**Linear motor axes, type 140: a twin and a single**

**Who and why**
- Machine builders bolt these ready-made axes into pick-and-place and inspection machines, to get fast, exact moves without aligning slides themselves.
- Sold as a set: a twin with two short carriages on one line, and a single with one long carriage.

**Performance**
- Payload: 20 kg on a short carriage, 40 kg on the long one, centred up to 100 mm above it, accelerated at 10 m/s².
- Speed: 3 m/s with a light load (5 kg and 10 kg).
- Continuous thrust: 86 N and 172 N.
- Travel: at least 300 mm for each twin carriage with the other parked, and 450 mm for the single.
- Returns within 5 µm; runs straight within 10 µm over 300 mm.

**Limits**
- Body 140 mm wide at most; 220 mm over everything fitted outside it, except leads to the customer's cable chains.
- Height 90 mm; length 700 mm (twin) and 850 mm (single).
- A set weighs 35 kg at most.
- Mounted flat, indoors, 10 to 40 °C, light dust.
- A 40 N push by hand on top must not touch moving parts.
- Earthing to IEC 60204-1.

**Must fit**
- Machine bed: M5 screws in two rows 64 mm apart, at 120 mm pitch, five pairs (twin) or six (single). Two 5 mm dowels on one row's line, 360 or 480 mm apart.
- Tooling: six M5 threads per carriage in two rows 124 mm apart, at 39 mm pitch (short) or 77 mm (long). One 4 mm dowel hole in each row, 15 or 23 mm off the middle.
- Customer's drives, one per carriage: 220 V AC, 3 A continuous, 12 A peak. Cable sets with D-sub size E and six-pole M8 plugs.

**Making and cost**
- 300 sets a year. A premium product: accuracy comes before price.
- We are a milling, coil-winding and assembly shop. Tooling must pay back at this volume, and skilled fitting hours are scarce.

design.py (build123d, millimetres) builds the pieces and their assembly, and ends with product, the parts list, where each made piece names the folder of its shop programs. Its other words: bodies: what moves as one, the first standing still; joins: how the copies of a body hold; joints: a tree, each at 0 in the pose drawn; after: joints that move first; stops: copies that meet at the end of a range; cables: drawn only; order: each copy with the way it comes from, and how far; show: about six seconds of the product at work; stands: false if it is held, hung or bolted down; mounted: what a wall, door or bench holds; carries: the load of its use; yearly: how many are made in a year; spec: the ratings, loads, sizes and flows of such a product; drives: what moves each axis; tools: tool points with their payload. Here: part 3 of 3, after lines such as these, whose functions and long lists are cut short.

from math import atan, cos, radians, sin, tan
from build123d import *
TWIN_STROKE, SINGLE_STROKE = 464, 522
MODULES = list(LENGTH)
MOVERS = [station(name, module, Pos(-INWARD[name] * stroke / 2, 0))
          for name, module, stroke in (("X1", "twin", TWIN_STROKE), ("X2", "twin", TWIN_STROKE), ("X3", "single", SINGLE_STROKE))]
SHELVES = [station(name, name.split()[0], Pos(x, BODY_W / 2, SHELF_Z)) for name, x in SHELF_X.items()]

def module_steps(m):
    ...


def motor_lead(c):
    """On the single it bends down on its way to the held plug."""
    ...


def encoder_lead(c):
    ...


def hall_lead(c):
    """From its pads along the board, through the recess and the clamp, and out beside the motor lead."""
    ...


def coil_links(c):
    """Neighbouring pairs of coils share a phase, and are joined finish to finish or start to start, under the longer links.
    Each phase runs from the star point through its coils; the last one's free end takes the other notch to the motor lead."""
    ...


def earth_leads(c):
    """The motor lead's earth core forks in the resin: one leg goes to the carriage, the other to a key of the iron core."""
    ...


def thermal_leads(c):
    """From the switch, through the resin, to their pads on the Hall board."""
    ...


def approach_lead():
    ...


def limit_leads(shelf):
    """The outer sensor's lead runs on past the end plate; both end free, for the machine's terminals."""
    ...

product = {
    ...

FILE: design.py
    # Each carriage has a servo drive of its own, in the machine's cabinet, whose stop button brakes all drives and then cuts their power.
    # Motor rail: 310 V DC link from 220 V AC; 3 A continuous, 12 A peak; one star a unit, with four coils a phase in the long one. Fuses and overload trip are the drive's.
    #   Motor lead, 4 x 0.75 mm2, screened: U, V and W on two pins each, and earth on three and the shell. No low-voltage circuit shares its plug.
    #   Earth goes to the bonding lug on the carriage and the lug on a core key. Each base has a bonding screw for the machine's earth wire.
    # Feedback rail: 5 V, 0.2 A from the drive.
    #   Encoder lead, 8 cores, screened, the head's own: supply, and A, B and Z in pairs to the encoder input.
    #   Hall lead, 6 cores, with its own plug: supply, three Hall signals to the commutation input, and the thermal switch to the fault input.
    # Sensor rail: 24 V, 0.2 A from the cabinet. Limit leads, 4 cores: normally closed, to the drives' overtravel and home inputs.
    #   Approach lead, 3 cores, with its own plug: to the overtravel inputs of both twin drives.
    # There is no brake. The controller brakes ahead of the stroke's ends and keeps the twin carriages apart; limits, approach sensor and buffers guard homing and setting up.
    # The fitting instructions demand a closed guard round the machine that holds a thrown load or carriage, and no drive power while it is open.
    "cables": [*(lead for c in MOVERS for lead in (motor_lead(c), encoder_lead(c), hall_lead(c), *coil_links(c), *earth_leads(c), *thermal_leads(c))),
               approach_lead(), *(lead for shelf in SHELVES for lead in limit_leads(shelf))],
    "order": [step for m in MODULES for step in module_steps(m)],
    "show": [
        {"move": {"X1": 165, "X2": 0, "X3": SINGLE_STROKE}, "seconds": 1.2},
        {"move": {"X1": 0, "X2": -165, "X3": SINGLE_STROKE / 2}, "seconds": 1.2},
        {"move": {"X1": 165, "X2": 0, "X3": SINGLE_STROKE}, "seconds": 1.2},
        {"move": {"X1": 80, "X2": -80, "X3": 100}, "seconds": 1.2},
        {"move": {"X1": 0, "X2": 0, "X3": 0}, "seconds": 1.2},
    ],
    "stands": False,
    "mounted": ["Twin base-1", "Single base-1"],
    "spec": {"grams": 29500},
}
